We build machine-tending and palletising equipment and sell it through dealers, who install and service it. They are asking for our own floor-mounted, six-axis industrial robot arm, to work behind a fence from a separate control cabinet.

1. It carries 80 kg, gripper included, with the centre of gravity up to 200 mm in front of the tool face.
2. Reach is 2260 mm from the upright axis to the wrist centre.
3. The arm turns at least 150° each way on its foot, and the wrist bends at least 110° each way.
4. Top speed is at least 90°/s on the three main axes and 200°/s on the three wrist axes.
5. The tool face is ISO 9409-1-100-6-M8.
6. It fits our dealers' floor plates: eight M20 anchors on a 590 mm circle, one 8° to either side of each end of the two diagonals, and two 12 mm locating pins on that circle, at opposite ends of one diagonal.
7. The arm weighs no more than 700 kg and can be moved by a forklift with tines 150 by 60 mm.
8. The supply is three-phase 400 V, 8 kW. Sealing is IP54, against dust and splashed coolant.
9. If power fails, every axis holds its pose. The arm knows its position when power returns, and a fitter can reset its zero with simple gauges.
10. If a main axis runs away at full speed and load, only cheap parts may be spoilt, and they must be renewable with the robot still anchored.
11. The motors of the last two axes can be changed with hand tools, without parting the arm.
12. We plan 400 a year, at a works cost of EUR 20,000 each without the cabinet.

We have turning, milling, grinding, gear cutting, sheet-metal work, welding, painting and assembly. Our suppliers cover castings, forgings, extrusions, mouldings, heat treatment, electronics and standard drive parts.

## Design

**What the load does at full stretch**

I start with the links, because they fix every torque. The shoulder stands 245 mm forward of axis 1 and 630 mm up. The lower arm is 885 mm long. The wrist centre lies 1112 mm along the forearm and 205 mm above axis 3, so 1131 mm from it. Reach is 245 + 885 + 1131 = 2261 mm.

The tool face is 218 mm past the wrist centre, and the load's centre another 200 mm. Held level, 80 kg gives:

- axis 2: 80 × 9.81 × 2.434 = 1910 N m, plus about 1840 for the links, so 3750;
- axis 3: 80 × 9.81 × 1.549 = 1216 N m, plus about 520, so 1740;
- axes 4 and 5: 80 × 9.81 × 0.418 = 328 N m, plus about 20 for the wrist.

The links' shares are estimates from their masses.

A balancer or a parallel link would relieve axes 2 and 3. But 3750 N m is within one stock reducer rated at 4900, so either would add pivots and cost to save little. I choose a plain serial arm with a one-sided lower arm. Each reducer's own main bearings carry its joint; only axis 5 gets a further bearing.

**Iron below, aluminium beyond**

A kilogram at the wrist centre costs axis 2 9.81 × 2.016 = 20 N m. The elbow housing, forearm tube, fork and wrist body are therefore A356 castings, supplied as T6. The base, turret and lower arm are ductile iron. An aluminium lower arm of the same section would bend more than twice as far, and its weight matters less so close to axis 2.

At 400 a year, sand casting suits these hollow shapes. Die-casting tools this large would be spread over too few arms, and welded boxes would need many fitted plates as well as the same machining. Casting asks for 1.1 to 1.5° of draft on most walls, cores, and 3 mm of stock on most milled faces. The lower arm is about 200 by 120 mm at its waist, with 9 mm walls. Two 72 mm core openings pierce its inner face, and open pockets at both joints let the cables in and out.

**The three main drives**

A motor on axis 1 would block the cables. I put it 160 mm behind, driving a hollow 35:1 reducer through gears of 26 and 102 teeth, 137:1 in all. Gravity asks nothing here, but I estimate the stretched arm's inertia at 960 kg m², of which the load brings 80 × 2.679² = 574. The peak of 4500 N m gives 4.7 rad/s², or half a second to 140°/s. The pinion has its own 6208 bearing, which keeps most of the tooth force's bending off the motor's shaft.

Axes 2 and 3 have their motors in line, with keyed, splined shafts. At 85% efficiency, axis 2 gives 30 × 177 × 0.85 = 4510 N m against 3750. Its peak of 9000 leaves 5250 for acceleration. Axis 3 uses the same motor as axis 1. At 141:1 it would give 14.3 × 141 × 0.85 = 1710, 2% short of 1740 at full stretch. A stronger motor would barely cure it, since the reducer is rated 1750, and would hang more weight on axis 2. I keep the shared motor and take a ratio of 145:1. That gives 14.3 × 145 × 0.85 = 1760, and the reducer's 1750 sets the limit, so close to 1740 that the links must be weighed.

The pinions and the input shafts of axes 2 and 3 are 16MnCr5, turned, hobbed and case-hardened. The centre gears are cut last from heat-treated 42CrMo4, so no quench warps their teeth.

**A wrist with its motors in the fork**

Motors 5 and 6 could sit behind the elbow and drive through nested tubes. That balances better, but needs long shafts, more bearings and more gears. Two 3.1 kg motors in the fork cost axis 2 only about 110 N m. They lie side by side, each on a slotted plate held by four M5 screws, under its own cover. A 40:48 belt links each to its drive, so a fitter takes off the covers and belts, unplugs the motor, undoes its plate and leaves the forearm whole.

Axis 5 has a 126:1 reducer in one cheek and a 61816 bearing in the other, so both cheeks share the load. It is rated 400 N m against 350. A 22 mm chamfer inside the cheeks lets the wrist body swing ±125°. Axis 6 goes through a cross shaft, a mitre pair and an 81:1 reducer rated 245 N m, enough to hold 80 kg 310 mm off the flange's axis. It is coupled to axis 5, which the controller must correct.

Motor 4 hides in the elbow, 63 mm beside the forearm's axis, so that cables can pass through its hollow 57:1 reducer. The axis is rated 390 N m against 350. The harder load is tilting: I estimate 1350 N m at rest and 3200 at axis 3's peak, against a rating of 3300. That is why this reducer has taper rollers.

**Parts that may be spoilt**

On axis 1, a dog under the turret meets a 30 mm square pin of 42CrMo4. The drive's peak gives 4500 / 0.192 = 23.4 kN. As the pin bends it bears on the dog's lower edge, 70 mm above the root's fillet, and that is 23,400 × 70 / 4500 mm³ = 364 MPa. Even at the middle of their contact, 80 mm up, it would be 416, under the yield of quenched and tempered 42CrMo4, about 650, so the pin survives a push. A full-speed crash brings about 3 kJ and bends it. Two M16 screws release it. It lifts 18 mm, with its top still 5 mm under the deck, and slides out sideways, with the robot anchored.

Axes 2 and 3 meet bought crush tubes. They absorb 65 kN × 44 mm = 2.9 kJ and 42 kN × 22 mm = 0.92 kJ, against estimates of 2.7 and 0.9. These margins are thin, and would not cover a motor that still drives. That adds 46 kN × 44 mm = 2.0 kJ and 27 kN × 22 mm = 0.6. Limit switches on all three main axes must cut the drives before a dog touches. Their places, cams and leads are to be worked out, and how far ahead they act, which costs a little travel.

**Cables, position and zero**

Seven leads rise through 45 mm bushes in axis 1. The arm's two then go through an NW50 conduit, round the shoulder and up the lower arm. The harness is unbroken as far as motors 1 to 4. The wrist's four leads plug in at the elbow, so they can be renewed alone. They twist inside the forearm, and a slit rubber disc grips them behind the fork.

The shoulder loop is 960 mm long, and I expect it to clear the arm by 14 mm. The hose loop at axis 3 leans on the arm in some poses and may wear there. Its leads carry 400 V, so a slit polyester sleeve, 2 mm thick, is wrapped round it from the clamp to the hanger and shut with hook-and-loop tape. A fitter can renew it without unplugging a lead. The model shows the hose bare.

Each servo has a spring-applied brake and an absolute encoder, and one cell under a lid on the base keeps all six turn counts. An 8 mm gauge pin sets axis 1. On the others, a blade enters two 6 mm slots that line up at zero.

**Building it**

Reducer 1 goes under the turret, which is lowered onto the base and screwed from inside the cone. Drives 1 and 2 follow, then the lower arm. The elbow is built with drive 3 on a bench, and drive 4 goes in once it hangs on the arm. The wrist, fork and forearm tube arrive as one unit. Each lead is drawn in before the cover over it closes.

The forklift pockets are steel tube, 184 by 104 mm inside. Screw heads leave 172 mm of width. They come off after anchoring, because the conduit can lean on the far one.

**Check against the brief**

1. Payload: not shown at full stretch, where axis 3 needs an estimated 1740 N m continuously against 1750. If the links bring over 534, it needs a stronger reducer and motor. Until the links are weighed, I would limit the load's centre to 100 mm past the flange there, short of the 200 asked. The other axes hold it at rest.
2. Reach: met, 2261 mm.
3. Travel: met, ±170° and ±125°. The limit switches may take up to 20° of the first, which is 0.14 s at 140°/s.
4. Speed: met by the ratios, with at least 110°/s on the main axes and 230°/s on the wrist. Acceleration under load is to be tested.
5. Tool face: met in size, for the six M8, the pin hole, the 63 mm pilot and the rim. The pilot's H7 and the rim's h8 aren't in the model yet and must be added. The rim is turned to the standard's 125 mm, since a gripper that centres on it wouldn't fit a larger one. The zero slot goes 7 mm into it. Behind an M8 hole that would leave a wall of 1.5 mm, so the slot and its partner on the nose lie in a gap between two.
6. Floor plate: met for the anchors, with eight 22 mm holes at 590 mm and ±8°. The two 12 mm pin holes lie as asked, but with a position tolerance of 0.15 mm H7 holes can bind on fixed pins, so one must become a slot.
7. Mass: met by estimate. I budgeted 570 kg and the links add up to about 606, under 700 either way. The tines fit; balance on the forks is to be tested.
8. Supply and sealing: 400 V met; 8 kW to be tested. The motors' ratings add up to 14.5 kW, so the controller must limit combined moves, and axis 2 alone: lifting at full stretch takes 3750 × 1.92 / 0.85 = 8.5 kW at 110°/s, and 6.9 at 90. IP54 rests on gaskets, O-rings and lip seals, and is to be tested.
9. Holding, position and zero: met by layout; brake holding to be tested. Axis 3 has the least to spare, 18 × 145 = 2610 N m against 1740.
10. Runaway: missed on axes 2 and 3 while the motor drives, and not shown on axis 1, where the pin's bend must be worked out with that push added. With the switches it is still to be tested, above all the crush tubes, once the links are weighed. Axis 3's tube brakes with 42 kN × 0.147 m = 6170 N m, over the drive's peak of 4000, so reducer 4's tilting in a crash must be worked out too.
11. Wrist motors: met, but each motor holds its axis's brake, so a level wrist drops once the belt is off, with about 20 N m even when bare. The gripper must come off first, and the wrist must be turned to hang straight down; if axis 5 is dead, axes 2 to 4 can turn it.
12. Cost: not costed; suppliers' prices and our hours must be added up before release. Sand castings, stock reducers, a shared motor for axes 1 and 3, one small motor for the wrist axes, and no balancer all serve it.

Reducer 4's tilting margin is only 3% on an estimate, and must be recalculated from the links' true masses. It and the life of the moving cables also need early tests.

**An arm that can still outrun its stops**

The limit switches aren't in the model that follows yet. They hold up its release.

design.py (build123d, millimetres) builds the pieces and their assembly, and ends with product, the parts list, where each made piece names the folder of its shop programs. Its other words: bodies: what moves as one, the first standing still; joins: how the copies of a body hold; joints: a tree, each at 0 in the pose drawn; couples: gears, screws, belts and cables; cables: drawn only; order: each copy with the way it comes from, and how far; show: about six seconds of the product at work; stands: false if it is held, hung or bolted down; mounted: what a wall, door or bench holds; yearly: how many are made in a year; spec: the ratings, loads, sizes and flows of such a product; drives: what moves each axis; tools: tool points with their payload; tolerances: datums, sizes and fits that matter, by piece. Part 1 of 5:

FILE: design.py
"""Six-axis floor-mounted industrial robot arm, 80 kg at 2260 mm."""

import math
from contextlib import contextmanager
from functools import cache

from build123d import *


# ---------------------------------------------------------------- axes and pose
SHOULDER_X, SHOULDER_Z = -245, 630  # axis 2, from axis 1 and the floor
ARM_LENGTH = 885  # axis 2 to axis 3
FOREARM_RISE, FOREARM_LENGTH = 205, 1112  # axis 3 to the wrist centre
FLANGE_FACE = 218  # wrist centre to the tool flange
LEAN, DROOP = 17.5, 10  # lower arm back from upright, forearm under level

# ---------------------------------------------------------------- foundry and shop
DRAFT = 1.5  # cast walls lean away from the parting
STOCK, LEAD_IN = 3, 0.5  # on faces that are milled, and at the mouth of a seat
TOOLING_D = 8.5  # holes by which a casting is screwed to its fixture
PLAY, FLANGE_PLAY = 0.04, 0.1  # come off the pilot of a drive, and off that of a large flange
SEAT_FIT, END_PLAY = 0.012, 0.05  # a tight bearing seat (m5), and the room that a shim leaves behind a pair of bearings
MARK = 6  # slots that line up at an axis's zero, so that a blade goes into both
GASKET, SQUEEZED, LID = 1, 0.8, 4  # flat gaskets as cut and as fitted, and steel lids
GROOVES = {3: (2.5, 4.2), 2: (1.5, 3), 1.5: (1.2, 2)}  # O-ring cord: depth and width of its groove, 17 to 25% squeeze
CORNER_CORD, SEALING_WASHER = 1.5, 1  # O-rings that lie round a pilot, and copper washers under screws that pass a seal
PITCH = {3: 0.5, 4: 0.7, 5: 0.8, 6: 1, 8: 1.25, 10: 1.5, 12: 1.75, 16: 2}
CLEARANCE = {3: 3.4, 4: 4.5, 5: 5.5, 6: 6.6, 8: 9, 10: 11, 12: 13.5, 16: 17.5, 20: 22}
HEAD = {3: 5.5, 4: 7, 5: 8.5, 6: 10, 8: 13, 10: 16, 12: 18, 16: 24}
COUNTERBORE = {5: 10, 6: 11, 8: 15, 10: 17.5, 12: 20}
KEYS = {14: (5, 2.3), 16: (5, 2.3), 24: (8, 3.3), 35: (10, 3.3)}  # DIN 6885: shaft, key width, depth in the hub


def polar(r, angle):
    return r * math.cos(math.radians(angle)), r * math.sin(math.radians(angle))


def bolt_circle(d, count, first=0.0):
    return [polar(d / 2, first + 360 * k / count) for k in range(count)]


def grid(xs, ys):
    return [(x, y) for x in xs for y in ys]


# ---------------------------------------------------------------- servo motors
SMALL = dict(frame=80, flange=10, body=100, cap=(38, 46), pilot=(70, 3), circle=90, screw=5, shaft=(16, 30), rotor=42)
MIDDLE = dict(frame=130, flange=14, body=168, cap=(86, 36), pilot=(110, 5), circle=145, screw=8, shaft=(24, 55), rotor=70)
LARGE = dict(frame=180, flange=20, body=166, cap=(92, 44), pilot=(114.3, 5), circle=200, screw=12, shaft=(35, 65), rotor=106)

# ---------------------------------------------------------------- base (heights from the floor)
FOOT_D, FOOT_TOP, PAD_HEIGHT, PAD_SPAN = 650, 25, 3, 66
CONE_D, NECK_D, NECK_Z, BASE_TOP, BASE_WALL = 548, 306, 198, 210, 14
SCALLOP_R, SCALLOP_AT = 107, 317
DIAGONALS, ANCHOR_R = (45, 135, 225, 315), 295
ANCHORS = [polar(ANCHOR_R, a + b) for a in DIAGONALS for b in (-8, 8)]  # for M20 anchor bolts
LOCATING_HOLES, LOCATING_D = [polar(ANCHOR_R, a) for a in DIAGONALS[1::2]], 12  # for the pins that put the robot back in its place
BASE_CEILING, BASE_TOOLING = 175, [polar(302, a) for a in (90, 180, 270)]
FLOOR_D, FLOOR_OPENING, FLOOR_SEAT, FLOOR_PLATE, FLOOR_SCREWS = 496, 456, 12, 3, bolt_circle(476, 12, 15)  # the plate that shuts the base
BOX_WIDTH, BOX_STEP, BOX_RISER, BOX_BACK, BOX_FLOOR, BOX_LEDGE, BOX_TOP = 204, 298, 210, 328, 50, 183, 255
PANEL_Z, PANEL, PANEL_T, PANEL_WINDOW = 111, (196, 118), 6, (158, 86)
PANEL_SCREWS = grid((-88, -28, 28, 88), (-51, 51))
SOCKET_Y, SOCKET, SOCKET_CUTOUT = (-56, 0, 56), (43, 93), (35, 65)  # three size 10B heavy connectors
SOCKET_SCREWS = grid((-16, 16), (-41.5, 41.5))
HATCH_X, HATCH, HATCH_WINDOW = 261, (96, 186), (66, 150)  # battery hatch
HATCH_SCREWS = grid((-40, 40), (-84, 0, 84))
BOARD, BOARD_POSTS, BOARD_DROP, BOARD_PLUGS = (56, 132, 1.6), grid((-23, 23), (-61, 61)), 10, grid((14, -14), (-42,))
HOLDER_AT, HOLDER_HOLES = (12, 42), [(6, -2.75), (-6, -49.25)]  # the cell holder on the board
# The stop pin of axis 1 is square, on a foot that is screwed into a pocket. Struck 70 above its root, it bears the drive's peak torque at
# 370 MPa. Stretched out at top speed the loaded arm brings 3 kJ, and bends it by 29 degrees at 72 to 96 kN; the screws then bear 75 kN
# and the pocket's end 260 MPa. To renew it, its screws are undone, and it is lifted to the floor of a slot and drawn out sideways.
STOP_1_R, STOP_1_ANGLE, STOP_1_SEAT, STOP_1_SLOT, STOP_1_FLOOR = 192, 171, 151, 169, 23
PIN, PIN_TOP, PIN_ROOT_R, PIN_FOOT, PIN_CORNER, PIN_SCREWS = 30, 277, 7, (150, 30), 8, [(0, -55), (0, 55)]
MASTER_1, MASTER_D = polar(202, -26), 8  # at the zero of axis 1 a gauge pin drops through the deck into the base
DRAIN_1_R, DRAIN_1_Z, DRAIN_1_BOSS, GREASE_WAY = 118, 188, 170, 8  # old grease leaves through the carrier and the base's neck
EARTH_D = 4
# the harness through axis 1: each lead's diameter, its socket, its height on that socket, and its lane in the tube
HARNESS = {"motor 2 power": (14, 0, 10, (-5, -12)), "motor 1 power": (12, 0, -8, (10, -10)), "turret earth": (EARTH_D, 0, -25, (-16, -8)),
           "arm power": (18, 1, 0, (-10, 6)), "arm signal": (12, 2, -20, (6, 13)), "motor 2 encoder": (8, 2, -7, (5, 1)),
           "motor 1 encoder": (8, 2, 4, (16, 4))}
SOCKET_LEADS = {**HARNESS, "base earth": (EARTH_D, 0, -19), "suppressors": (6, 2, 15), "backup": (6, 2, 24)}
# the brakes' links to the two power sockets: their heights, diameter, distance from a socket's middle, and bend radius
BRAKE_LINKS, BRAKE_LINK_D, BRAKE_LINK_AT, BRAKE_LINK_R = (-26, 26), 4, 10, 15

# ---------------------------------------------------------------- axis 1 (heights from the floor)
RING_1_D, RING_1_BOTTOM, DECK_BOTTOM, DECK_TOP, DECK_D = 350, 212, 300, 390, 424
CASE_1_SCREWS, CARRIER_1_SCREWS = bolt_circle(330, 8, 22.5), bolt_circle(210, 12, 15)
CASE_1_PILOT, CARRIER_1_PILOT, PILOT_DEPTH = 296, 260, 5
TUBE_1_D, TUBE_1_TOP, TUBE_1_SCREWS = 60, 380, bolt_circle(80, 4, 45)
SEAL_1, SEAL_1_Z = (TUBE_1_D, 80, 8), 350
GEARS_1 = dict(module=2.5, pinion=26, wheel=102, seat=316, width=25, pilot=76, screws=bolt_circle(96, 8))
MOTOR_1_X = GEARS_1["module"] * (GEARS_1["pinion"] + GEARS_1["wheel"]) / 2
MOTOR_1_SEAT = 440
# The pinion's bearing stands above the grease room, so it has seals and grease of its own.
PINION_BEARING, PINION_BEARING_AT = (40, 80, 18), 56  # 6208-2RS, and its distance from the motor's face
TURRET_TOOLING = [polar(202, a) for a in (-42, 42, 128)]
POCKET, POCKET_WALL, POCKET_Y, POCKET_Z = (320, 200, 120), 8, 240, 347
POCKET_SCREWS = grid((-82, 82), (-27, 27))
DOG_X, DOG, DOG_FINGER, DOG_SCREWS = -STOP_1_R, (PIN, 100, 30), 22, [(0, -36), (0, 36)]
DOG_SEAT = DECK_BOTTOM + 10  # the floor of the slot that takes the dog's side load, at 250 MPa in a crash
TOE_PAD_AT, TOE_PAD, TOE_PAD_HOLES = (-232, 315), (48, 26, 70), (18, 52)  # a pad with two tapped holes on the turret's toe

# ---------------------------------------------------------------- axis 2 (stations along y)
SHOULDER_D, RIM_2, RECESS_2, BACK_2 = 352, -20, (324, 20), 105
MOTOR_2_SEAT = -10
JOINT_2 = dict(body=280, start=45, seat=BACK_2, flange=336, top=131, carrier=250, face=160, wall=28,
               case_screws=bolt_circle(308, 16, 11.25), case_size=12, arm_screws=bolt_circle(190, 12, 15), arm_size=16, relief=140,
               spline=110)
SEAL_2 = (55, 72, 8)
# The dogs of axes 2 and 3 press their buffers squarely against cast lugs. The buffers bear the drives' peaks, 46 and 27 kN. In a crash
# they fold at a steady force and are renewed: at top speed the loaded arm, its rotor and its fall bring 2.7 and 0.9 kJ. The lugs then
# bear 120 and 95 MPa, and the dogs 240 and 165.
BUFFER_D, BUFFER_STUD, STOP_LUG = 40, (10, 28), (50, 48)
# the buffers' radius and station, their length, stroke and force in kN, the dog's angles as it touches (forward from upright), and its
# width, tip and foot
STOP_2 = dict(r=196, station=142, buffer=70, stroke=44, force=65, angles=(141.5, -86.5), dog=40, tip=212, foot=127)
WINDOW_AT, WINDOW, WINDOW_LID, WINDOW_SEAT = (-35, 446), (170, 52), (206, 88), 108
WINDOW_SCREWS = grid((-94, 0, 94), (-35, 35))
OUTLET_AT, OUTLET_Y, CONDUIT_D, CONDUIT_BORE = (-24, 505), -64, 54.5, 46  # NW50 conduit
FITTING, FITTING_SPIGOT, FITTING_SCREWS = (88, 70, 5), (62, 14), [(-37, 0), (37, 0)]  # the conduit's end fitting
ENTRY_AT, ENTRY, ENTRY_CUTOUT, ENTRY_WALL = (-6, 438), (120, 58, 17), (86, 36), 16  # size 16B split cable entry frame
ENTRY_SCREWS, ENTRY_SEAT = grid((-51.5, 51.5), (-16, 16)), 11
ENTRY_HOLES = {"motor 2 power": -30, "motor 2 encoder": -10, "motor 1 encoder": 10, "motor 1 power": 30}
CLAMP_AT, CLAMP_Y, CLAMP_D, CLAMP_SCREWS = (-398, 372), 22, 108, [(62, -12), (62, 12)]
# The holder's ring is aimed back and down, so that the conduit crosses the lower arm's plane under the hub, where the beam never comes.
CLAMP_CENTRE, CLAMP_AIM = (-4, 0, 23), (35, 15)  # from its foot, and in degrees

# ---------------------------------------------------------------- lower arm (z along it from axis 2)
ARM_PARTING, ARM_WALL = 245, 9
#           z, inner face, its half width, widest half width, outer edge, crown
ARM_ROWS = [(0, 150, 148, 154, 292, 302), (50, 152, 146, 152, 296, 307), (135, 168, 127, 142, 302, 314), (200, 183, 102, 129, 304, 317),
            (270, 189, 85, 116, 304, 317), (350, 190, 75, 107, 303, 316), (440, 190, 71, 101, 300, 313), (530, 190, 72, 99, 295, 308),
            (620, 189, 77, 99, 289, 302), (720, 180, 90, 103, 281, 292), (810, 163, 104, 110, 274, 284),
            (ARM_LENGTH, 156, 107, 112, 270, 279)]
HUB_2_D, HUB_3_D, HUB_GAP, DOG_GAP, DOG_ROOT = 282, 206, 4, 6, 188
ARM_TOOLING = bolt_circle(66, 3, 90)
ARM_OPENINGS, ARM_OPENING_D = (305, 635), 72
MOUTH_2, MOUTH_3 = (132, 48, 190), (92, 40, -150)  # cable pockets: radius at the joint, radius and place of the tip
MOUTH_3_FLOOR, LEVEL_FLOOR = 192, (240, 400)  # the upper pocket's floor, and the field round axis 3 in which the beam's is level with it
SADDLE_Z, SADDLE_SEAT, SADDLE_SCREWS, CONDUIT_Y = (150, 778), 204, [(-33, 0), (33, 0)], 242
SADDLE = (84, 26, 38)
ARM_PADS, ARM_PAD_HOLES = ((285, 317), (660, 298)), [(-26, 0), (26, 0)]  # for the user's brackets: z and the crown there

# ---------------------------------------------------------------- axis 3 (stations along y) and the elbow housing
ELBOW_D, RIM_3, RECESS_3, BACK_3 = 250, -85, (226, -45), 100
MOTOR_3_SEAT = -76
JOINT_3 = dict(body=200, start=42, seat=BACK_3, flange=244, top=122, carrier=180, face=146, wall=22,
               case_screws=bolt_circle(222, 16, 11.25), case_size=10, arm_screws=bolt_circle(140, 12, 15), arm_size=12, relief=100,
               spline=80)
SEAL_3 = (42, 55, 8)
SPLINE = dict(module=1.5, teeth=18, length=22)  # ends of the input shafts
# as for axis 2, with the angles forward from straight down
STOP_3 = dict(r=147, station=141, buffer=40, stroke=22, force=42, angles=(86.5, -156.5), dog=36, tip=160, foot=128)
DOG_3_ANGLE = 10
HOUSING_D, HOUSING_WALL, HOUSING_FRONT = 242, 10, 235
WEB_ROWS = [(-64, 16), (-58, 7), (-46, 2), (0, 0), (46, 2), (58, 7), (64, 16)]  # station, and how far the web's edge stands back
BACK_X, BACK_SLANT, DOME = 30, 35, 24
DOME_SCREWS = [(-80, 88), (80, 88), (-80, -88), (80, -88), (-131, 0), (112, 0)]
GLAND_X, GLAND_SEAT, GLAND_FLANGE, GLAND_SCREWS = -68, -123, (92, 8), bolt_circle(74, 4, 45)
HOSE_D, BRANCH_D, MOTOR_3_SLEEVES = 32, 24, (20, 16)  # the hose under the forearm, and its branches to the gland and to motor 3
HANGER_SCREWS, HANGER_EYE = [(-36, 109), (-49, 104)], (-284, 26)
SIDE_PAD, SIDE_PAD_HOLES, ELBOW_MARK = (-158, -108, 132), [(-15, 0), (15, 0)], (-219, -125)

# ---------------------------------------------------------------- axis 4 (stations forward from axis 3)
SLEEVE_PILOT, SLEEVE_FLANGE, SLEEVE_D, SLEEVE_END = 222, (240, 250), 188, 292
SLEEVE_SCREWS, SLEEVE_JACKS = bolt_circle(206, 8), bolt_circle(206, 2, 22.5)
CASE_4 = dict(body=182, back=204, seat=226, end=278, carrier=140, face=296)  # a unit on taper roller bearings, with a 222 flange
DRAIN_4_R, DRAIN_4_ANGLE, DRAIN_4_AT = 58, 36, 302  # old grease leaves through the carrier and the hub's rim
CARRIER_4_SCREWS = bolt_circle(86, 10)
SEAL_4, TUBE_4_SEAL = (CASE_4["carrier"], 170, 12), (40, 52, 7)
GEARS_4 = dict(module=1.5, pinion=23, wheel=61, seat=201, width=14, pilot=52, screws=bolt_circle(68, 6))
MOTOR_4_Y = GEARS_4["module"] * (GEARS_4["pinion"] + GEARS_4["wheel"]) / 2
MOTOR_4_SEAT, GEAR_CASE_FLOOR, GEAR_CASE_PILOT = 168, 180, 178
LEDGE_D, LEDGE_BACK, LEDGE_GAP = 180, 140, 92  # the gear case sits on a ledge in the housing, with a gap for the motor
GEAR_CASE_SCREWS, GEAR_CASE_SEAT = [polar(100, side * a) for a in (35, 67.5, 112.5, 157.5) for side in (-1, 1)], 193
HUB_4_D, HUB_4_FACE, ROOT_PILOT = SLEEVE_D, 314, 124
TUBE_4_D, TUBE_4_START, TUBE_4_SCREWS = 40, 162, bolt_circle(56, 4, 45)
BUSHES = {1: (45, 50, 30, 58), 4: (30, 34, 16, 42)}  # in the mouths of the cable tubes: bore, outside, length, flange
# the wrist's leads are plugged in on a bracket behind the gear case: each plug's diameter and station
COUPLINGS, COUPLING_X, COUPLING_NUT = {"Power": (21, 128), "Encoder": (15, 102)}, (-68, -40), 3
BRACKET_T, BRACKET_R, BRACKET_X, BRACKET_END, BRACKET_FOOT = 3, 3.5, (-82, -26), 88, 26
BRACKET_SCREWS = grid(COUPLING_X, (18,))

# ---------------------------------------------------------------- forearm tube (stations forward from axis 3)
ROOT_D, ROOT_FACE, ROOT_SCREWS, ROOT_JACKS = 186, 326, bolt_circle(168, 10, 18), bolt_circle(168, 2, 72)
TUBE_ROWS = [(338, 135), (400, 131), (595, 117), (720, 112), (768, 110)]  # station, diameter
TUBE_WALL, TUBE_PADS, TUBE_PAD_TOP = 8, (428, 690), 69
TIP_D, TIP_BACK, TIP_FACE, TIP_PILOT = 146, 778, 790, 104
TIP_SCREWS = [polar(65, side + a) for side in (0, 180) for a in range(-70, 71, 28)]  # none is in line with the pads

# ---------------------------------------------------------------- fork (x back from the wrist centre)
COVER_R, COVER_LENGTH, BAY_R = 91, 220, 80
CHEEK_IN, BAY_FLOOR, CHEEK_OUT, COVER_OUT = 50, 74, 104, 118
CHEEK_CHAMFER = 22  # clears the wrist body's collar at both ends of axis 5, with both as cast and painted
FORK_BACK, COVER_SCREW_R = FOREARM_LENGTH - TIP_FACE, (COVER_R + BAY_R) / 2
COVER_SCREWS = [*grid((0, COVER_LENGTH / 2, COVER_LENGTH), (-COVER_SCREW_R, COVER_SCREW_R)), *(polar(COVER_SCREW_R, a) for a in (150, 210)),
                *((COVER_LENGTH + x, y) for x, y in (polar(COVER_SCREW_R, a) for a in (-30, 30)))]
MOTOR_5_X, MOTOR_6_X, MOTOR_WINDOW = 162.5, 245, (166, 84)  # belts 545-5M and 710-5M
TAIL_WINDOW, TAIL_SHIFT = (50, 104), 5  # each motor's plugs are reached through the other cheek
MOTOR_BOX, MOTOR_BOX_WALL = (305, 75), 7.5  # its back and its half height
FORK_MARK, WRIST_MARK = (-COVER_R - 1, 89), (-129, 72)  # the lugs for the zero of axis 5: x, and the station of their faces
# the rubber disc that grips the wrist's leads: as cut, as fitted, and its holes' undersize
LEAD_CLAMP, LEAD_CLAMP_ROOM, LEAD_GRIP = 4, 3.3, 0.6
# by motor and plug: each lead's diameter, and its place in that disc
LEADS = {(5, 0): (7, 12, 36), (5, 1): (5, 12, -36), (6, 0): (7, -22, 31), (6, 1): (5, -22, -31)}
MOTOR_PLATE, PLATE_SCREWS = 6, grid((-27, 3), (-53, 53))
PULLEYS = dict(pitch=5, motor=40, driven=48, start=92, width=18, belt=15)  # HTD 5M, set to 150 N a span for a peak pull of 245 N
CASE_5 = dict(body=133, flange=159, outer=83, end=41, top=89, carrier=110, face=28)  # a stock unit, 159 by 62
CASE_5_SCREWS = bolt_circle(146, 16, 11.25)
CARRIER_5_SCREWS, CARRIER_5_SEAT = [polar(44, side + a) for side in (-90, 90) for a in range(-48, 49, 24)], 80

# ---------------------------------------------------------------- wrist body (stations forward from the wrist centre)
WRIST_SIDE, WRIST_HUB_D, WRIST_D, WRIST_FACE = 48, 120, 142, 163
# The far cheek carries the journal in a 61816 bearing, so that the two cheeks bend as one frame. Its inner ring is pressed on, and lies
# between the journal's shoulder and the retainer; its outer ring floats. A lip seal in the same bore keeps water from it
SUPPORT_BEARING, SUPPORT_ROOM = (80, 100, 10), 0.1
SUPPORT_SEAT = BAY_FLOOR - SUPPORT_ROOM - SUPPORT_BEARING[2]
SEAL_5, SEAL_5_SEAT = (85, SUPPORT_BEARING[1], 9), CHEEK_IN + 3
CROSS_BEARING, MITRE_BEARING = (20, 42, 12), (20, 47, 14)  # 6004 and 6204, both open, so that the grease goes through
# A lip seal in the journal runs on the cross shaft's collar, at 6.4 m/s, and keeps that grease from the belt; the 6204 next to the
# pulley lies on its dry side, and has seals and grease of its own
CROSS_SEAL, CROSS_SEAL_SEAT, PULLEY_BEARING = (26, 47, 7), 50, (20, 47, 14)
JOURNAL_PILOT, JOURNAL_SCREWS = 52, bolt_circle(66, 6, 30)
MITRE = dict(module=2, teeth=20, spiral=35, front=16, back=32, hub=28, bore=14, key=25)  # they run in the grease of reducer 6
# DIN 988, picked at assembly: one behind each mitre gear sets the mesh, and one under each retainer the end play
SHIMS = {"Mesh": (20, 28, 1), "Cross bearing": (37, 47, 0.5), "Mitre bearing": (37, 47, 0.5)}
MITRE_SEAT = MITRE["back"] + SHIMS["Mesh"][2]  # where the bearings of both shafts start
CROSS_END, MITRE_END = BAY_FLOOR - SHIMS["Cross bearing"][2], MITRE_SEAT + 2 * MITRE_BEARING[2]
RETAINER, RETAINER_SCREWS, RETAINER_SEAT = 3, bolt_circle(57, 4, 45), MITRE_END + SHIMS["Mitre bearing"][2]
CASE_6 = dict(body=110, start=128, flange=WRIST_D, top=176, carrier=96, face=192)
# On degreased faces, at 9 and 13.2 kN a screw and a friction of 0.15, these hold 1360 and 930 N m against a peak of 550.
CASE_6_SCREWS, CARRIER_6_SCREWS = bolt_circle(126, 16, 11.25), bolt_circle(78, 12, 15)
SEAL_6 = (CASE_6["carrier"], 112, 8)
NOSE_D, NOSE_END, FLANGE_D = 160, 200, 125
TOOL_HOLES, TOOL_PIN, TOOL_PILOT = bolt_circle(100, 6, 0), polar(50, -90), 63

# ---------------------------------------------------------------- O-rings that shut the grease rooms
# in a groove round a pilot: the pilot's diameter, the cord, and the station
PILOT_RINGS = {"Axis 1 tube": (TUBE_1_D, 2, RING_1_BOTTOM + 3), "Reducer 2": (JOINT_2["body"], 3, BACK_2 - 8),
               "Reducer 3": (JOINT_3["body"], 3, BACK_3 - 8),
               "Reducer 4": (CASE_4["body"], 3, CASE_4["seat"] + 12), "Sleeve": (SLEEVE_PILOT, 2, CASE_4["seat"] + 4.5),
               "Gear case": (GEAR_CASE_PILOT, 2, CASE_4["back"] + 3.5),
               "Axis 4 tube": (TUBE_4_D, 2, CASE_4["face"] - 11),
               "Reducer 5": (CASE_5["body"], 2, BAY_FLOOR - 6), "Journal": (JOURNAL_PILOT, 2, WRIST_SIDE - 6),
               "Reducer 6": (CASE_6["body"], 3, WRIST_FACE - 8)}
# between two faces: the ring's bore and its cord
FACE_RINGS = {"Reducer 1": (CASE_1_PILOT + 6, 3), "Motor 1": (MIDDLE["pilot"][0], CORNER_CORD), "Motor 4": (SMALL["pilot"][0], CORNER_CORD),
              "Nose": (SEAL_6[1], CORNER_CORD), "Drain": (GREASE_WAY + 1, CORNER_CORD), "Hub drain": (GREASE_WAY + 1, CORNER_CORD)}
CORNER_DEPTH, CORNER_WIDTH = GROOVES[CORNER_CORD]
# The faces under the journal, under the carrier of reducer 5 and at both ends of the forearm tube get anaerobic flange sealant, which
# keeps water from their screw holes, the belts and the wrist's motors

# ---------------------------------------------------------------- dowels that clock each flange: diameter, and place between two screws
DOWEL_LENGTH, DOWEL_PLAY = {10: 24, 6: 14}, 0.5  # ISO 2338, m6 in H7 on one side; on the other the pilot centres and the dowel is free
DOWELS = {"carrier 1": (10, polar(105, 0)), "case 1": (10, polar(165, 90)), "case 2": (10, polar(154, 0)), "carrier 2": (10, polar(95, 0)),
          "case 3": (10, polar(111, 0)), "carrier 3": (10, polar(70, 0)), "gear case": (6, polar(100, 80)), "carrier 4": (6, polar(43, 18)),
          "root": (6, polar(84, 0)), "tip": (6, polar(65, 90)), "carrier 5": (6, polar(44, 0)), "carrier 6": (6, polar(39, 0)),
          "case 6": (6, polar(63, 0))}


# ---------------------------------------------------------------- places
def toward(way, x=0.0, y=0.0, z=0.0):
    """A place whose z points that way."""
    across, along = {"+X": ((0, 1, 0), (1, 0, 0)), "-X": ((0, 1, 0), (-1, 0, 0)), "+Y": ((1, 0, 0), (0, 1, 0)),
                     "-Y": ((1, 0, 0), (0, -1, 0)), "+Z": ((1, 0, 0), (0, 0, 1)), "-Z": ((1, 0, 0), (0, 0, -1))}[way]
    return Plane((x, y, z), across, along).location


FLIP = Rot(180, 0, 0)


def up(z, frame=Location()):
    """The station z of a frame, looking along its axis."""
    return frame * Pos(0, 0, z)


def down(z, frame=Location()):
    """The station z of a frame, looking back."""
    return frame * Pos(0, 0, z) * FLIP


def ups(points, z, frame=Location()):
    return [frame * Pos(x, y, z) for x, y in points]


def downs(points, z, frame=Location()):
    return [frame * Pos(x, y, z) * FLIP for x, y in points]


def dowel_place(name, z, frame=Location(), facing=up):
    return facing(z, frame * Pos(*DOWELS[name][1]))


def motor_screws(motor):
    return bolt_circle(motor["circle"], 4, 45)


def stops(zero, stop, sense):
    """The lug of each end stop, and the seat of its buffer. A lug's x runs along the dog as that touches, and its side is -1 or 1."""
    found, seat = [], stop["dog"] / 2 + stop["buffer"]
    for angle in stop["angles"]:
        side = 1 if sense * angle > 0 else -1
        lug = zero * Rot(0, 0, sense * angle) * Pos(stop["r"], side * seat)
        found.append((lug, side, lug * toward("-Y" if side > 0 else "+Y", z=stop["station"])))
    return found


ARM = Pos(SHOULDER_X, 0, SHOULDER_Z) * Rot(0, LEAN, 0)
ELBOW = ARM * Pos(0, 0, ARM_LENGTH) * Rot(0, -LEAN - DROOP, 0)
WRIST = ELBOW * Pos(-FOREARM_LENGTH, 0, FOREARM_RISE)
AXIS_2 = toward("+Y", SHOULDER_X, 0, SHOULDER_Z)  # in the turret
FAR, NEAR, FORWARD = toward("+Y"), toward("-Y"), toward("-X")  # in each link
ARM_TOP = toward("+Y", z=ARM_LENGTH)  # in the lower arm
AXIS_4 = toward("-X", z=FOREARM_RISE)  # in the elbow housing
BACK = Pos(BACK_X, 0, FOREARM_RISE) * Rot(0, 90 - BACK_SLANT, 0)  # in the elbow housing
GLAND = toward("-Y", GLAND_X, GLAND_SEAT, FOREARM_RISE)  # in the elbow housing
PIN_AT = Pos(STOP_1_R, 0, STOP_1_SEAT)  # in the base
PANEL_FACE, HATCH_FACE = toward("+X", BOX_BACK, 0, PANEL_Z), Pos(HATCH_X, 0, BOX_TOP)  # in the base
WINDOW_FACE = toward("+Y", WINDOW_AT[0], WINDOW_SEAT, WINDOW_AT[1])  # in the turret
CLAMP = toward("+Y", CLAMP_AT[0], CLAMP_Y, CLAMP_AT[1])  # in the turret
CLAMP_RING = Pos(CLAMP_CENTRE) * Rot(0, CLAMP_AIM[0], 0) * Rot(-CLAMP_AIM[1], 0, 0)  # in the conduit holder
POCKET_PADS = [toward("-Y", 0, -POCKET_Y, POCKET_Z), toward("+Y", 0, POCKET_Y, POCKET_Z)]  # in the turret
STOPS_2, STOPS_3 = stops(AXIS_2 * Rot(0, 0, -90), STOP_2, -1), stops(FAR * Rot(0, 0, 90), STOP_3, 1)  # in the turret and the elbow housing
DOG_2, DOG_3 = FAR * Rot(0, 0, -90), ARM_TOP * Rot(0, 0, 90 + DOG_3_ANGLE)  # in the lower arm
MARKS_2, MARK_3 = [AXIS_2 * Rot(0, 0, a) for a in (-90, 155)], FAR * Rot(0, 0, 90 + DOG_3_ANGLE)  # in the turret and the elbow housing
MARK_6 = Rot(0, 0, 90)  # in the nose ring and the tool flange, between two of the tool's holes
ENTRY_FACE = toward("-Y", ENTRY_AT[0], OUTLET_Y, ENTRY_AT[1])  # in the turret
OUTLET = toward("-Y", OUTLET_AT[0], OUTLET_Y, OUTLET_AT[1])  # in the turret
BASE_EARTH = Rot(0, 0, -30) * Pos(68, 0, BASE_CEILING) * FLIP  # in the base, on bare metal
ARM_EARTH = ARM_TOP * Rot(0, 0, 90) * Pos(-70, 0, JOINT_3["face"] + JOINT_3["wall"])  # in the lower arm, on bare metal
SADDLES = [toward("+Y", 0, SADDLE_SEAT, z) for z in SADDLE_Z]  # in the lower arm
MOTOR_PLACES = [NEAR * Pos(MOTOR_5_X, 0, BAY_FLOOR), FAR * Pos(MOTOR_6_X, 0, BAY_FLOOR)]  # in the fork
# Grease goes in on the motor's side of each reducer, and out on the other: axes 2, 3 and 6 have a plug in the middle of the carrier.
GREASE_1 = [Pos(95, y, DECK_TOP - 7) for y in (-135, 135)]  # in the turret
DRAIN_1 = toward("+Y", 0, DRAIN_1_BOSS, DRAIN_1_Z)  # in the base
GREASE_2 = downs([(-22, 120)], RECESS_2[1] + 2, AXIS_2)  # in the turret
GREASE_3 = downs([(-25, 85)], RECESS_3[1] + 2, FAR)  # in the elbow housing
GREASE_4 = downs([(0, -66), (0, 66)], MOTOR_4_SEAT)  # along axis 4, under the elbow cover
DRAIN_4 = Rot(0, 0, DRAIN_4_ANGLE) * toward("+X", HUB_4_D / 2, 0, DRAIN_4_AT)  # along axis 4
DRAIN_4_WAY = Rot(0, 0, DRAIN_4_ANGLE) * down(CASE_4["face"], Pos(DRAIN_4_R, 0))  # from the hub into the carrier
GREASE_6 = toward("+X", WRIST_HUB_D / 2, 15, 0)  # in the wrist body

# ---------------------------------------------------------------- shapes that many pieces use
MACHINED = []  # the machined features of the pieces built so far, for the machinist


def oblong(w, h, r):
    """The outline of a rectangle with round corners: a slot or a circle if r allows no more."""
    if w == h == 2 * r:
        return Wire.make_circle(r)
    edges, x, y = [], w / 2 - r, h / 2 - r
    corners = [Vector(x, y), Vector(-x, y), Vector(-x, -y), Vector(x, -y)]
    for k, (corner, following) in enumerate(zip(corners, corners[1:] + corners[:1])):
        a, b, c = (corner + Vector(*polar(r, 90 * k + turn)) for turn in (0, 45, 90))
        edges.append(Edge.make_three_point_arc(a, b, c))
        if (following - corner).length > 1e-6:
            edges.append(Edge.make_line(c, c + following - corner))
    return Wire(edges)


def slab(place, w, h, r, height):
    return place * Solid.extrude(Face(oblong(w, h, r)), (0, 0, height))


def rod(place, d, height):
    return place * Solid.make_cylinder(d / 2, height)


def boss(place, w, h, r, height, draft=DRAFT):
    """A block that narrows by the draft as it rises."""
    lean = height * math.tan(math.radians(draft))
    if w == h == 2 * r:
        return place * Solid.make_cone(r, r - lean, height)
    top = Pos(0, 0, height) * oblong(w - 2 * lean, h - 2 * lean, r - lean if 2 * r == min(w, h) else r)
    return place * Solid.make_loft([oblong(w, h, r), top], True)


def peg(place, d, height, draft=DRAFT):
    return boss(place, d, d, d / 2, height, draft)


def parted(place, w, h, r, below, above, draft=DRAFT):
    """A block that is drafted both ways from the parting."""
    return boss(place, w, h, r, above, draft).fuse(boss(place * FLIP, w, h, r, below, draft))


def polygon(points, radii=()):
    """A flat face through the points; radii round the first corners, where they aren't 0."""
    face = Face(Wire.make_polygon([Vector(*p) for p in points]))
    for point, radius in zip(points, radii):
        if radius:
            face = face.fillet_2d(radius, [min(face.vertices(), key=lambda v: (Vector(v) - Vector(*point)).length)])
    return face


def spun(profile, radii=(), place=Location()):
    """The solid that a profile of (radius, z) gives about z."""
    return place * Solid.revolve(Rot(90, 0, 0) * polygon(profile, radii), 360, Axis.Z)


def stepped(outside, inside=(), edge=LEAD_IN):
    """The profile of a round piece from its steps (diameter, from, to), with its outer corners chamfered."""
    points = [(d / 2, z) for d, *ends in outside for z in ends]
    bores = [(d / 2, z) for d, *ends in inside for z in ends][::-1] or [(0, points[-1][1]), (0, points[0][1])]
    points, drilled_hole, profile = points + bores, [p for p in bores if p[0] < 8], []
    for before, here, after in zip(points[-1:] + points, points, points[1:] + points[:1]):
        a, b = Vector(*before) - Vector(*here), Vector(*after) - Vector(*here)
        if edge and here not in drilled_hole and b.cross(a).Z > 0 and abs(a.dot(b)) < 1e-6 and min(a.length, b.length) > 2 * edge:
            profile += [tuple(Vector(*here) + way.normalized() * edge)[:2] for way in (a, b)]
        else:
            profile.append(here)
    return profile


def turned(outside, inside=(), edge=LEAD_IN):
    profile = stepped(outside, inside, edge)
    MACHINED.append(dict(kind="turned", profile=profile))
    add(spun(profile))


def ring_groove(name):
    """Turns the groove of an O-ring into its pilot."""
    d, cord, at = PILOT_RINGS[name]
    depth, width = GROOVES[cord]
    start, end, root = at - width / 2, at + width / 2, d - 2 * depth
    MACHINED.append(dict(kind="groove", d=d, root=root, start=start, end=end))
    remove(spun([(root / 2, start), (d / 2 + 1, start), (d / 2 + 1, end), (root / 2, end)]))


def threaded_bore(d, pitch, length):
    """Cuts a thread through a turned bore, on the lathe."""
    MACHINED.append(dict(kind="thread", d=d, pitch=pitch, length=length))
    remove(rod(up(0), d, length))


CUTS = []


def remove(*tools):
    if CUTS:
        CUTS[-1].extend(tools)
    else:
        add(list(tools), mode=Mode.SUBTRACT)


def blend(part, radius, *spots):
    """Rounds the runs of edges whose middles lie nearest to the spots."""
    fillet([min(part.edges(), key=lambda edge: (edge @ 0.5 - Vector(spot)).length) for spot in spots], radius)


@contextmanager
def setup():
    """Gathers the cuts of one set-up, and takes them together."""
    CUTS.append([])
    yield
    remove(*CUTS.pop())


def faced(places, w, h=None, r=None, stock=STOCK, cored=0, free=True):
    """Mills a face flat within a circle or an oblong. free: nothing stands round it."""
    h, r = h or w, r or w / 2
    MACHINED.extend(dict(kind="face", place=p, w=w, h=h, r=r, stock=stock, cored=cored, free=free) for p in places)
    remove(*(slab(p, w, h, r, stock + 1) for p in places))


def pocket(place, w, h, r, depth, cored=False):
    MACHINED.append(dict(kind="recess", place=place, w=w, h=h, r=r, depth=depth, cored=cored))
    remove(slab(up(-depth, place), w, h, r, depth + 1))


def bored(place, d, depth, cored=0, lead=LEAD_IN, through=False):
    """A seat with a lead-in, down from its mouth; cored: the diameter that is open already."""
    MACHINED.append(dict(kind="bore", place=place, d=d, depth=depth, cored=cored, lead=lead, through=through))
    mouth = [(d / 2, -lead), (d / 2 + lead, 0)] if lead else [(d / 2, 0)]
    remove(spun([(0, -depth), (d / 2, -depth), *mouth, (0, 0)], place=place))


def sealed_bore(place, d, depth, cored=0):
    """The seat of a pilot, with a step at its mouth for an O-ring."""
    bored(place, d + 2 * CORNER_WIDTH, CORNER_DEPTH, cored, 0)
    bored(up(-CORNER_DEPTH, place), d, depth - CORNER_DEPTH, cored, 0.3)


def drilled(places, d, depth, counterbore=None):
    """Through holes; counterbore: (diameter, depth)."""
    MACHINED.extend(dict(kind="drill", place=p, d=d, depth=depth, counterbore=counterbore) for p in places)
    wide, deep = counterbore or (d, 0)
    head = [(d / 2, -deep), (wide / 2, -deep)] if counterbore else []
    hole = spun([(0, -depth), (d / 2, -depth), *head, (wide / 2, 0), (0, 0)])
    remove(*(p * hole for p in places))


def tapped(places, d, depth, through=False, pitch=None):
    """Tapped holes; blind ones are drilled two pitches deeper."""
    pitch = pitch or PITCH[d]
    core = round(d - pitch + 0.01, 1)
    end = depth + 2 * pitch
    MACHINED.extend(dict(kind="tap", place=p, d=d, depth=depth, pitch=pitch, core=core, end=end, through=through) for p in places)
    floor = [(0, -depth)] if through else [(0, -end - 0.18 * core), (core / 2, -end), (core / 2, -depth)]
    hole = spun([*floor, (d / 2, -depth), (d / 2, 0), (0, 0)])
    remove(*(p * hole for p in places))


def reamed(place, d, depth, through=False, kind="ream", tip=0.18):
    """A pin's hole; of the kind "drill", it is left as drilled. tip: the drill's point, in diameters."""
    MACHINED.append(dict(kind=kind, place=place, d=d, depth=depth, through=through))
    remove(spun([(0, -depth - (0 if through else tip * d)), (d / 2, -depth), (d / 2, 0), (0, 0)], place=place))


def doweled(name, z, frame=Location(), facing=up, free=False):
    """The hole for one half of a dowel, in the face at the station z."""
    d, place = DOWELS[name][0], dowel_place(name, z, frame, facing)
    reamed(place, d + DOWEL_PLAY * free, DOWEL_LENGTH[d] / 2 + 1, kind="drill" if free else "ream")


def zero_mark(place, length, depth=10):
    """A mastering slot along x."""
    pocket(place, length, MARK, MARK / 2, depth)


def full_section(w, h, fullness):
    """An outline between an ellipse (2) and a rectangle (6 and more), in two halves that meet on its x axis."""
    halves = []
    for side in (1, -1):
        turns = [math.pi * k / 12 for k in range(13)]
        reach = [(abs(math.cos(t)) ** fullness + abs(math.sin(t)) ** fullness) ** (-1 / fullness) for t in turns]
        points = [Vector(side * w / 2 * (k * math.cos(t)) * (1 - 0.02 * math.sin(t) * (fullness - 2)), side * h / 2 * k * math.sin(t))
                  for t, k in zip(turns, reach)]
        halves.append(Edge.make_spline(points, parameters=list(range(13))))
    return Wire(halves)


# ================================================================ castings
def scallops(grow):
    """The four hollows that leave room for the anchor bolts."""
    r = SCALLOP_R + grow
    return [spun([(0, FOOT_TOP - 2 * grow), (r, FOOT_TOP - 2 * grow), (r + 6, NECK_Z), (0, NECK_Z)], (0, 5), Pos(*polar(SCALLOP_AT, a)))
            for a in DIAGONALS]


@cache
def base_outside():
    foot, cone, neck = FOOT_D / 2, CONE_D / 2, NECK_D / 2
    with BuildPart() as base:
        add(spun([(0, PAD_HEIGHT), (foot, PAD_HEIGHT), (foot - 0.6, FOOT_TOP), (cone, FOOT_TOP), (neck, NECK_Z),
                  (neck - 0.5, BASE_TOP + STOCK), (0, BASE_TOP + STOCK)], (0, 0, 2, 6, 8)))
        remove(*scallops(0))
        pad = Solid.revolve(Rot(90, 0, 0) * polygon([(cone - 10, PAD_HEIGHT), (cone - 9, -STOCK), (foot - 2, -STOCK),
                                                     (foot - 1, PAD_HEIGHT)]), PAD_SPAN, Axis.Z)
        add([Rot(0, 0, a - PAD_SPAN / 2) * pad for a in DIAGONALS])
        # connector box, with a ledge under the axis 1 stop
        back = BOX_BACK + STOCK
        side = [(60, FOOT_TOP - 5), (BOX_STEP, FOOT_TOP - 5), (BOX_STEP, BOX_FLOOR), (back, BOX_FLOOR), (back, BOX_LEDGE - 10),
                (back - 18, BOX_TOP + STOCK),
                (BOX_RISER + 2, BOX_TOP + STOCK), (BOX_RISER, BOX_LEDGE), (60, BOX_LEDGE)]
        prism = Solid.extrude(up(-BOX_WIDTH, NEAR) * polygon(side, (0, 0, 5, 0, 0, 0, 0, 5)), (0, -2 * BOX_WIDTH, 0))
        add(prism & boss(Pos(200, 0, FOOT_TOP - 10), 400, BOX_WIDTH + 6, 8, BOX_TOP, 1.2))
        add(boss(Pos(0, DRAIN_1_BOSS - 12, 162), 26, 25, 6, NECK_Z - 162))
        remove(boss(Pos(STOP_1_R, 0, BOX_LEDGE + 1) * FLIP, PIN - 5, PIN_FOOT[0] - 2 * STOCK, 8, BOX_LEDGE + 1 - STOP_1_SEAT - STOCK))
        blend(base, 6, *((*polar(SCALLOP_AT - SCALLOP_R - 4, a), 120) for a in DIAGONALS))
        blend(base, 3, (BOX_STEP, 0, FOOT_TOP), *((BOX_STEP - 20, side * BOX_WIDTH / 2, FOOT_TOP) for side in (-1, 1)))
    return base.part


@cache
def base_room():
    slope = (CONE_D - NECK_D) / 2 / (NECK_Z - FOOT_TOP)
    inner = CONE_D / 2 - BASE_WALL * math.hypot(1, slope)
    ceiling = BASE_CEILING - STOCK
    with BuildPart() as room:
        lip = [(0, -10), (FLOOR_OPENING / 2, -10), (FLOOR_OPENING / 2, FOOT_TOP + 1), (inner, FOOT_TOP + 1)]
        add(spun([*lip, (inner - slope * (ceiling - FOOT_TOP), ceiling), (0, ceiling)], (0, 0, 3, 5, 10)))
        remove(*scallops(BASE_WALL))
        add(slab(Pos(232, 0, FOOT_TOP + 2), 104, PANEL_WINDOW[0] + 12, 12, 54))
        add(rod(up(ceiling - 5), TUBE_1_D - 2 * STOCK, 60))
        add(slab(up(-BOX_BACK + 100, PANEL_FACE), *PANEL_WINDOW, 10, BOX_BACK - 80))
        remove(slab(up(-STOP_1_FLOOR, PIN_AT), 74, BOX_WIDTH, 10, 60))  # a floor stays under the stop pin
        add(slab(up(PANEL_Z - BOX_TOP, HATCH_FACE), *HATCH_WINDOW, 10, BOX_TOP - PANEL_Z + 20))
    return room.part


def stop_lugs(places, stop):
    """Each lug rises from the parting to the top of its buffer."""
    (width, thickness), height = STOP_LUG, stop["station"] + BUFFER_D / 2
    grow = 2 * height * math.tan(math.radians(1.2))
    return [boss(lug * Pos(0, side * (thickness - STOCK) / 2), width + grow, thickness + STOCK + grow, 6, height, 1.2)
            for lug, side, _ in places]


def lug_top(place, stop):
    lug, side, _ = place
    return (lug * Pos(0, side * STOP_LUG[1] / 2, stop["station"] + BUFFER_D / 2)).position


def buffer_seats(places, stop):
    """Mills the side of each lug, and taps it for the buffer's stud."""
    (thread, length), floor = BUFFER_STUD, stop["station"] - BUFFER_D / 2 - 0.5
    faced([lug * Pos(0, -side * 12, floor) for lug, side, _ in places], STOP_LUG[0] + 22, 24, 10, stock=BUFFER_D + 1, free=False)
    tapped([seat for *_, seat in places], thread, length + 3)


def make_base():
    with BuildPart() as base:
        add(base_outside())
        remove(base_room())
        with setup():
            drilled(ups(BASE_TOOLING, FOOT_TOP), TOOLING_D, FOOT_TOP - PAD_HEIGHT)
            faced([Rot(0, 0, a) * Pos(275, 0, 0) * FLIP for a in DIAGONALS], 124, 380, 25)  # feet
            bored(down(PAD_HEIGHT), FLOOR_D, FLOOR_SEAT - PAD_HEIGHT, 2 * (SCALLOP_AT - SCALLOP_R - BASE_WALL - STOCK), 0)
            tapped(downs(FLOOR_SCREWS, FLOOR_SEAT), 5, 8)
            faced([down(BASE_CEILING)], 250, cored=TUBE_1_D - 2 * STOCK, free=False)
            tapped(downs(TUBE_1_SCREWS, BASE_CEILING), 6, 14)
            tapped([BASE_EARTH], 5, 10)
            faced([up(BASE_TOP)], NECK_D + 4, cored=TUBE_1_D - 2 * STOCK, free=False)
            bored(up(BASE_TOP), CARRIER_1_PILOT, PILOT_DEPTH, TUBE_1_D - 2 * STOCK)
            seat = BASE_TOP - PILOT_DEPTH
            bored(up(seat), TUBE_1_D + 2, seat - BASE_CEILING, TUBE_1_D - 2 * STOCK, through=True)
            drilled(ups(CARRIER_1_SCREWS, seat), CLEARANCE[16], seat - BASE_CEILING)
            doweled("carrier 1", seat)
            faced(ups(ANCHORS, FOOT_TOP - 2), 42, stock=2, free=False)
            drilled(ups(ANCHORS, FOOT_TOP - 2), CLEARANCE[20], FOOT_TOP - 2)
            for place in downs(LOCATING_HOLES, 0):
                reamed(place, LOCATING_D, 15)
            # the stop pin's pocket, and the slot by which it leaves
            top = BOX_LEDGE + 7
            faced([PIN_AT], PIN + 1, PIN_FOOT[0] + 0.4, 10, stock=top - STOP_1_SEAT, free=False)
            faced([Pos(STOP_1_R, PIN_FOOT[0] / 2 + 10, STOP_1_SLOT)], PIN + 3, 70, 10, stock=top - STOP_1_SLOT, free=False)
            tapped(ups(PIN_SCREWS, 0, PIN_AT), 16, STOP_1_FLOOR, through=True)
            reamed(Pos(*MASTER_1, BOX_LEDGE), MASTER_D, 15)
            # the grease way: down from the carrier, through an O-ring, and out to a plug
            drain = Pos(0, DRAIN_1_R, seat)
            faced([up(-CORNER_DEPTH, drain)], FACE_RINGS["Drain"][0] + 2 * CORNER_WIDTH, stock=CORNER_DEPTH, free=False)
            reamed(drain, GREASE_WAY, seat - DRAIN_1_Z + 4, kind="drill")
            reamed(DRAIN_1, GREASE_WAY - 2, DRAIN_1_BOSS - DRAIN_1_R, kind="drill")
            tapped([DRAIN_1], 10, 11, pitch=1)
            faced([HATCH_FACE], 112, 210, 10)
            tapped(ups(HATCH_SCREWS, 0, HATCH_FACE), 5, 11)
            faced([PANEL_FACE * Pos(0, 6, 0)], 224, 144, 10)
            tapped(ups(PANEL_SCREWS, 0, PANEL_FACE), 5, 11)
    return base.part


DECK_CAST = DECK_BOTTOM - 2  # the deck's underside before it is milled


def turret_side(inset):
    """The turret seen along axis 2: the ring, the sloping front and the hollow back."""
    r, centre = SHOULDER_D / 2 - inset, Vector(SHOULDER_X, SHOULDER_Z)
    toe, heel, waist = Vector(-222 + inset, DECK_CAST), Vector(88 - inset, DECK_CAST), Vector(88 - inset, 480 - inset)
    front, top, back = (centre + Vector(*polar(r, a)) for a in (215, 100, 22))
    return Wire([Edge.make_three_point_arc(back, top, front), Edge.make_line(front, toe), Edge.make_line(toe, heel),
                 Edge.make_line(heel, waist),
                 Edge.make_three_point_arc(waist, Vector(-8 - inset, 585 - inset), back)])


def drafted_side(outline, near, far):
    """An outline in x and z, drawn out both ways from the parting at y = 0."""
    return Solid.make_loft([up(-y, NEAR) * outline(abs(y) * math.tan(math.radians(DRAFT))) for y in (near, 0, far)], True)


def dish(frame, d, rim, floor):
    """A cast recess."""
    return spun([(0, rim - 1), (d / 2, rim - 1), (d / 2 - 2, floor), (0, floor)], (0, 0, 6), frame)

def turret_prow():
    """Sweeps from the ring down to the rim of the deck: pointed in plan, hollow on top, and cut away underneath."""
    bottom = DECK_CAST
    plan = Solid.extrude(up(bottom) * polygon([(-130, -165), (-64, -58), (-64, 0), (-310, 0), (-310, -14)]), (0, 0, 200))
    corners = [Vector(*p) for p in ((RIM_2 + 1, 462), (0, 462), (0, 280), (-170, 280), (-170, DECK_TOP - 5))]
    sweep = Wire([*(Edge.make_line(a, b) for a, b in zip(corners, corners[1:])),
                  Edge.make_three_point_arc(corners[-1], (-72, 406), corners[0])])
    under = Solid.extrude(up(bottom - 1) * Face(Wire.make_circle(DECK_D / 2 + 4)), (-168, 0, 233))
    return plan & Solid.extrude(toward("+X", -400) * Face(sweep), (400, 0, 0)) & under


@cache
def turret_outside():
    bottom, roof = DECK_CAST, DECK_D / 2 * math.tan(math.radians(1.2))
    with BuildPart() as turret:
        deck = rod(up(bottom), DECK_D, 100)
        ridge = polygon([(-DECK_D, bottom - 1), (DECK_D, bottom - 1), (DECK_D, DECK_TOP - 2 * roof), (0, DECK_TOP),
                         (-DECK_D, DECK_TOP - 2 * roof)])
        add(deck & Solid.extrude(toward("+X", -DECK_D) * ridge, (2 * DECK_D, 0, 0)))
        add(drafted_side(turret_side, RIM_2, BACK_2 + STOCK))
        add(turret_prow())
        # pads for the forklift pockets, block under motor 1, cable outlet, window frame
        add([boss(up(-100, pad), 218, 79, 10, 100 + STOCK, 1.1) for pad in POCKET_PADS])
        add(parted(toward("+Y", MOTOR_1_X - 12, 0, (MOTOR_1_SEAT + STOCK + 330) / 2), 160, MOTOR_1_SEAT + STOCK - 330, 4, 66, 66, 1.2))
        add(boss(toward("-Y", 1, 0, 425), 148, 120, 16, -OUTLET_Y + STOCK - 1))
        add(boss(up(OUTLET_Y, OUTLET), 94, 74, 37, -OUTLET_Y + STOCK))
        add(boss(up(-20, WINDOW_FACE), WINDOW_LID[0] + 4, WINDOW_LID[1] + 4, 12, 20 + STOCK))
        # lug for the conduit clamp, lugs for the buffers, zero marks
        add(parted(toward("+Y", CLAMP_AT[0] + 94, 0, CLAMP_AT[1]), 88, 50, 12, 12, CLAMP_Y + STOCK))
        add(stop_lugs(STOPS_2, STOP_2))
        add(boss(toward("+Y", TOE_PAD_AT[0], 0, TOE_PAD_AT[1]), *TOE_PAD[:2], 4, TOE_PAD[2]))
        add(boss(MARKS_2[1] * Pos(SHOULDER_D / 2 - 3, 0), 26, 34, 4, BACK_2 + STOCK))
        add(boss(MARKS_2[0] * Pos(SHOULDER_D / 2 - 2, 14), 24, 60, 4, BACK_2 + STOCK))
        add([peg(toward("+Y" if p.position.Y > 0 else "-Y", p.position.X, 0, DECK_TOP - 14), 36, 155) for p in GREASE_1])
        remove(dish(AXIS_2, RECESS_2[0], RIM_2, RECESS_2[1]))
        add(boss(down(RECESS_2[1] + 1, AXIS_2), 194, 194, 22, RECESS_2[1] + 1 - MOTOR_2_SEAT + STOCK, 3))
        add(boss(down(RECESS_2[1] + 1, AXIS_2 * Rot(0, 0, -111) * Pos(137, 0)), 20, 56, 10, 5, 3))  # a low pad over the motor
        # blends: the ring's rim, the motor's pad, the column's foot, the pockets' pads, the block under motor 1, the prow
        blend(turret, 3, (SHOULDER_X - RECESS_2[0] / 2, RIM_2, SHOULDER_Z))
        blend(turret, 5, (SHOULDER_X + 97, RECESS_2[1], SHOULDER_Z))
        blend(turret, 6, (-50, BACK_2 + STOCK, DECK_TOP), (-182, BACK_2 + STOCK, POCKET_Z))
        blend(turret, 5, *((0, y, POCKET_Z + z) for y, z in grid((-DECK_D / 2, DECK_D / 2), (-38, 38))))
        blend(turret, 5, (MOTOR_1_X, 66, DECK_TOP), *((200, y, 360) for y in (-66, 66)))
        blend(turret, 5, (-85, -90, DECK_TOP))
    return turret.part


@cache
def turret_room():
    """The gear room of axis 1 with the cable room over it, and the room of reducer 2."""
    with BuildPart() as room:
        add(spun([(0, 280), (138, 280), (138, 334), (192, 334), (192, 364), (58, 364), (55, SEAL_1_Z - STOCK), (0, SEAL_1_Z - STOCK)],
                 (0, 0, 6, 18, 8, 5)))
        cored = PINION_BEARING[1] / 2 - STOCK
        add(spun([(0, 312), (42, 312), (42, 356), (cored, 362), (cored, MOTOR_1_SEAT + 12), (0, MOTOR_1_SEAT + 12)], place=Pos(MOTOR_1_X, 0)))
        add(rod(up(340), TUBE_1_D + 8, 60))
        side = [(-243, 388), (68, 388), (68, 470), (-28, 562), (-78, 562), (-150, 478), (-290, 452)]
        add(Solid.extrude(up(4, NEAR) * polygon(side, [12] * 7), (0, 92, 0)))
        remove(slab(STOPS_2[1][0] * Pos(0, -STOP_LUG[1] / 2, 72), 90, 80, 12, 30))  # the wall is thicker under the rear stop's lug
        add(slab(toward("-Y", -6, 10, 428), 104, 82, 12, 58))
        add(slab(toward("-Y", OUTLET_AT[0], 10, OUTLET_AT[1] - 30), CONDUIT_BORE + 6, 112, 20, 56))
        add(rod(toward("-Y", OUTLET_AT[0], 10, OUTLET_AT[1]), CONDUIT_BORE + 2, 100))
        add(slab(up(-40, WINDOW_FACE), *WINDOW, 12, 60))
        cored = JOINT_2["body"] / 2 - STOCK
        add(spun([(0, -40), (29, -40), (29, 16), (70, 16), (90, 38), (cored, 38), (cored, 130), (0, 130)], (0, 0, 0, 10, 10, 4), AXIS_2))
    return room.part


def motor_seat(place, motor, cored, depth, seal=None):
    """Pilot, seat of the lip seal or the O-ring, and tapped holes for a servo."""
    d, height = motor["pilot"]
    if seal:
        bored(place, d, height + 1, cored)
        bored(up(-height - 1, place), seal[1], seal[2] + 2, cored)
    else:
        sealed_bore(place, d, height + 1, cored)
    tapped(ups(motor_screws(motor), 0, place), motor["screw"], depth)


def reducer_seat(frame, joint, d):
    """Face, pilot bore and tapped holes for the case of a main reducer."""
    face = up(joint["seat"], frame)
    faced([face], d, cored=joint["body"] - 2 * STOCK, free=False)
    bored(face, joint["body"], joint["seat"] - joint["start"] + 1, joint["body"] - 2 * STOCK, 1)
    tapped(ups(joint["case_screws"], 0, face), joint["case_size"], 2 * joint["case_size"] + 2)


def make_turret():
    with BuildPart() as turret:
        add(turret_outside())
        remove(turret_room())
        with setup():
            # axis 1
            faced([down(DECK_BOTTOM)], 500, stock=DECK_BOTTOM - DECK_CAST, cored=276)
            bored(down(DECK_BOTTOM), CASE_1_PILOT, PILOT_DEPTH + 1, 276)
            tapped(downs(CASE_1_SCREWS, DECK_BOTTOM), 12, 25)
            doweled("case 1", DECK_BOTTOM, facing=down)
            drilled(downs(TURRET_TOOLING, DECK_BOTTOM), TOOLING_D, DECK_TOP - DECK_BOTTOM)
            pocket(down(DECK_BOTTOM, Pos(DOG_X - 2, 0)), DOG[0] + 16, DOG[1] + 0.2, 6, DOG_SEAT - DECK_BOTTOM)
            tapped(downs(DOG_SCREWS, DOG_SEAT, Pos(DOG_X, 0)), 12, 21)
            tapped([toward("-X", TOE_PAD_AT[0] - TOE_PAD[0] / 2, y, TOE_PAD_AT[1]) for y in TOE_PAD_HOLES], 6, 12)
            reamed(down(DECK_BOTTOM, Pos(*MASTER_1)), MASTER_D, DECK_TOP - DECK_BOTTOM, through=True)
            faced([down(SEAL_1_Z)], 116, cored=TUBE_1_D + 8, free=False)
            bored(down(SEAL_1_Z), SEAL_1[1], SEAL_1[2], TUBE_1_D + 8)
            faced([Pos(MOTOR_1_X + 2, 0, MOTOR_1_SEAT)], 144, 160, 10, free=False)
            cored, seat = PINION_BEARING[1] - 2 * STOCK, MIDDLE["pilot"][1] + 1
            motor_seat(Pos(MOTOR_1_X, 0, MOTOR_1_SEAT), MIDDLE, cored, 18)
            bored(Pos(MOTOR_1_X, 0, MOTOR_1_SEAT - seat), PINION_BEARING[1], PINION_BEARING_AT + PINION_BEARING[2] + 3, cored, 1)
            faced(GREASE_1, 26, stock=10, free=False)
            tapped(GREASE_1, 10, 21, through=True, pitch=1)
            # axis 2
            reducer_seat(AXIS_2, JOINT_2, JOINT_2["flange"] + 6)
            doweled("case 2", BACK_2, AXIS_2)
            faced([down(MOTOR_2_SEAT, AXIS_2)], 204, 204, 24, free=False)
            motor_seat(down(MOTOR_2_SEAT, AXIS_2), LARGE, 58, 24, SEAL_2)
            faced(GREASE_2, 24, stock=2, free=False)
            tapped(GREASE_2, 10, 17, through=True, pitch=1)
            buffer_seats(STOPS_2, STOP_2)
            for mark in MARKS_2:
                zero_mark(mark * Pos(SHOULDER_D / 2 + 6, 0, BACK_2 + STOCK), 14)
            # pockets, window, cable outlet and clamp
            faced(POCKET_PADS, 230, 84, 10)
            tapped([p for pad in POCKET_PADS for p in ups(POCKET_SCREWS, 0, pad)], 12, 25)
            faced([WINDOW_FACE], WINDOW_LID[0] + 6, WINDOW_LID[1] + 6, 12, free=False)
            tapped(ups(WINDOW_SCREWS, 0, WINDOW_FACE), 5, 11)
            faced([toward("-Y", 3, OUTLET_Y, 475)], 146, 138, 12, free=False)
            bored(OUTLET, *FITTING_SPIGOT, CONDUIT_BORE + 2)
            tapped(ups(FITTING_SCREWS, 0, OUTLET), 5, 10)
            pocket(ENTRY_FACE, *ENTRY_CUTOUT, 6, ENTRY_WALL + 1)
            tapped(ups(ENTRY_SCREWS, 0, ENTRY_FACE), 5, 11)
            faced([CLAMP * Pos(44, 0, 0)], 62, 52, 10, free=False)
            tapped(ups(CLAMP_SCREWS, 0, CLAMP), 8, 18)
    return turret.part


WEB = 17  # from a reducer's face to the back of the web inside its screws
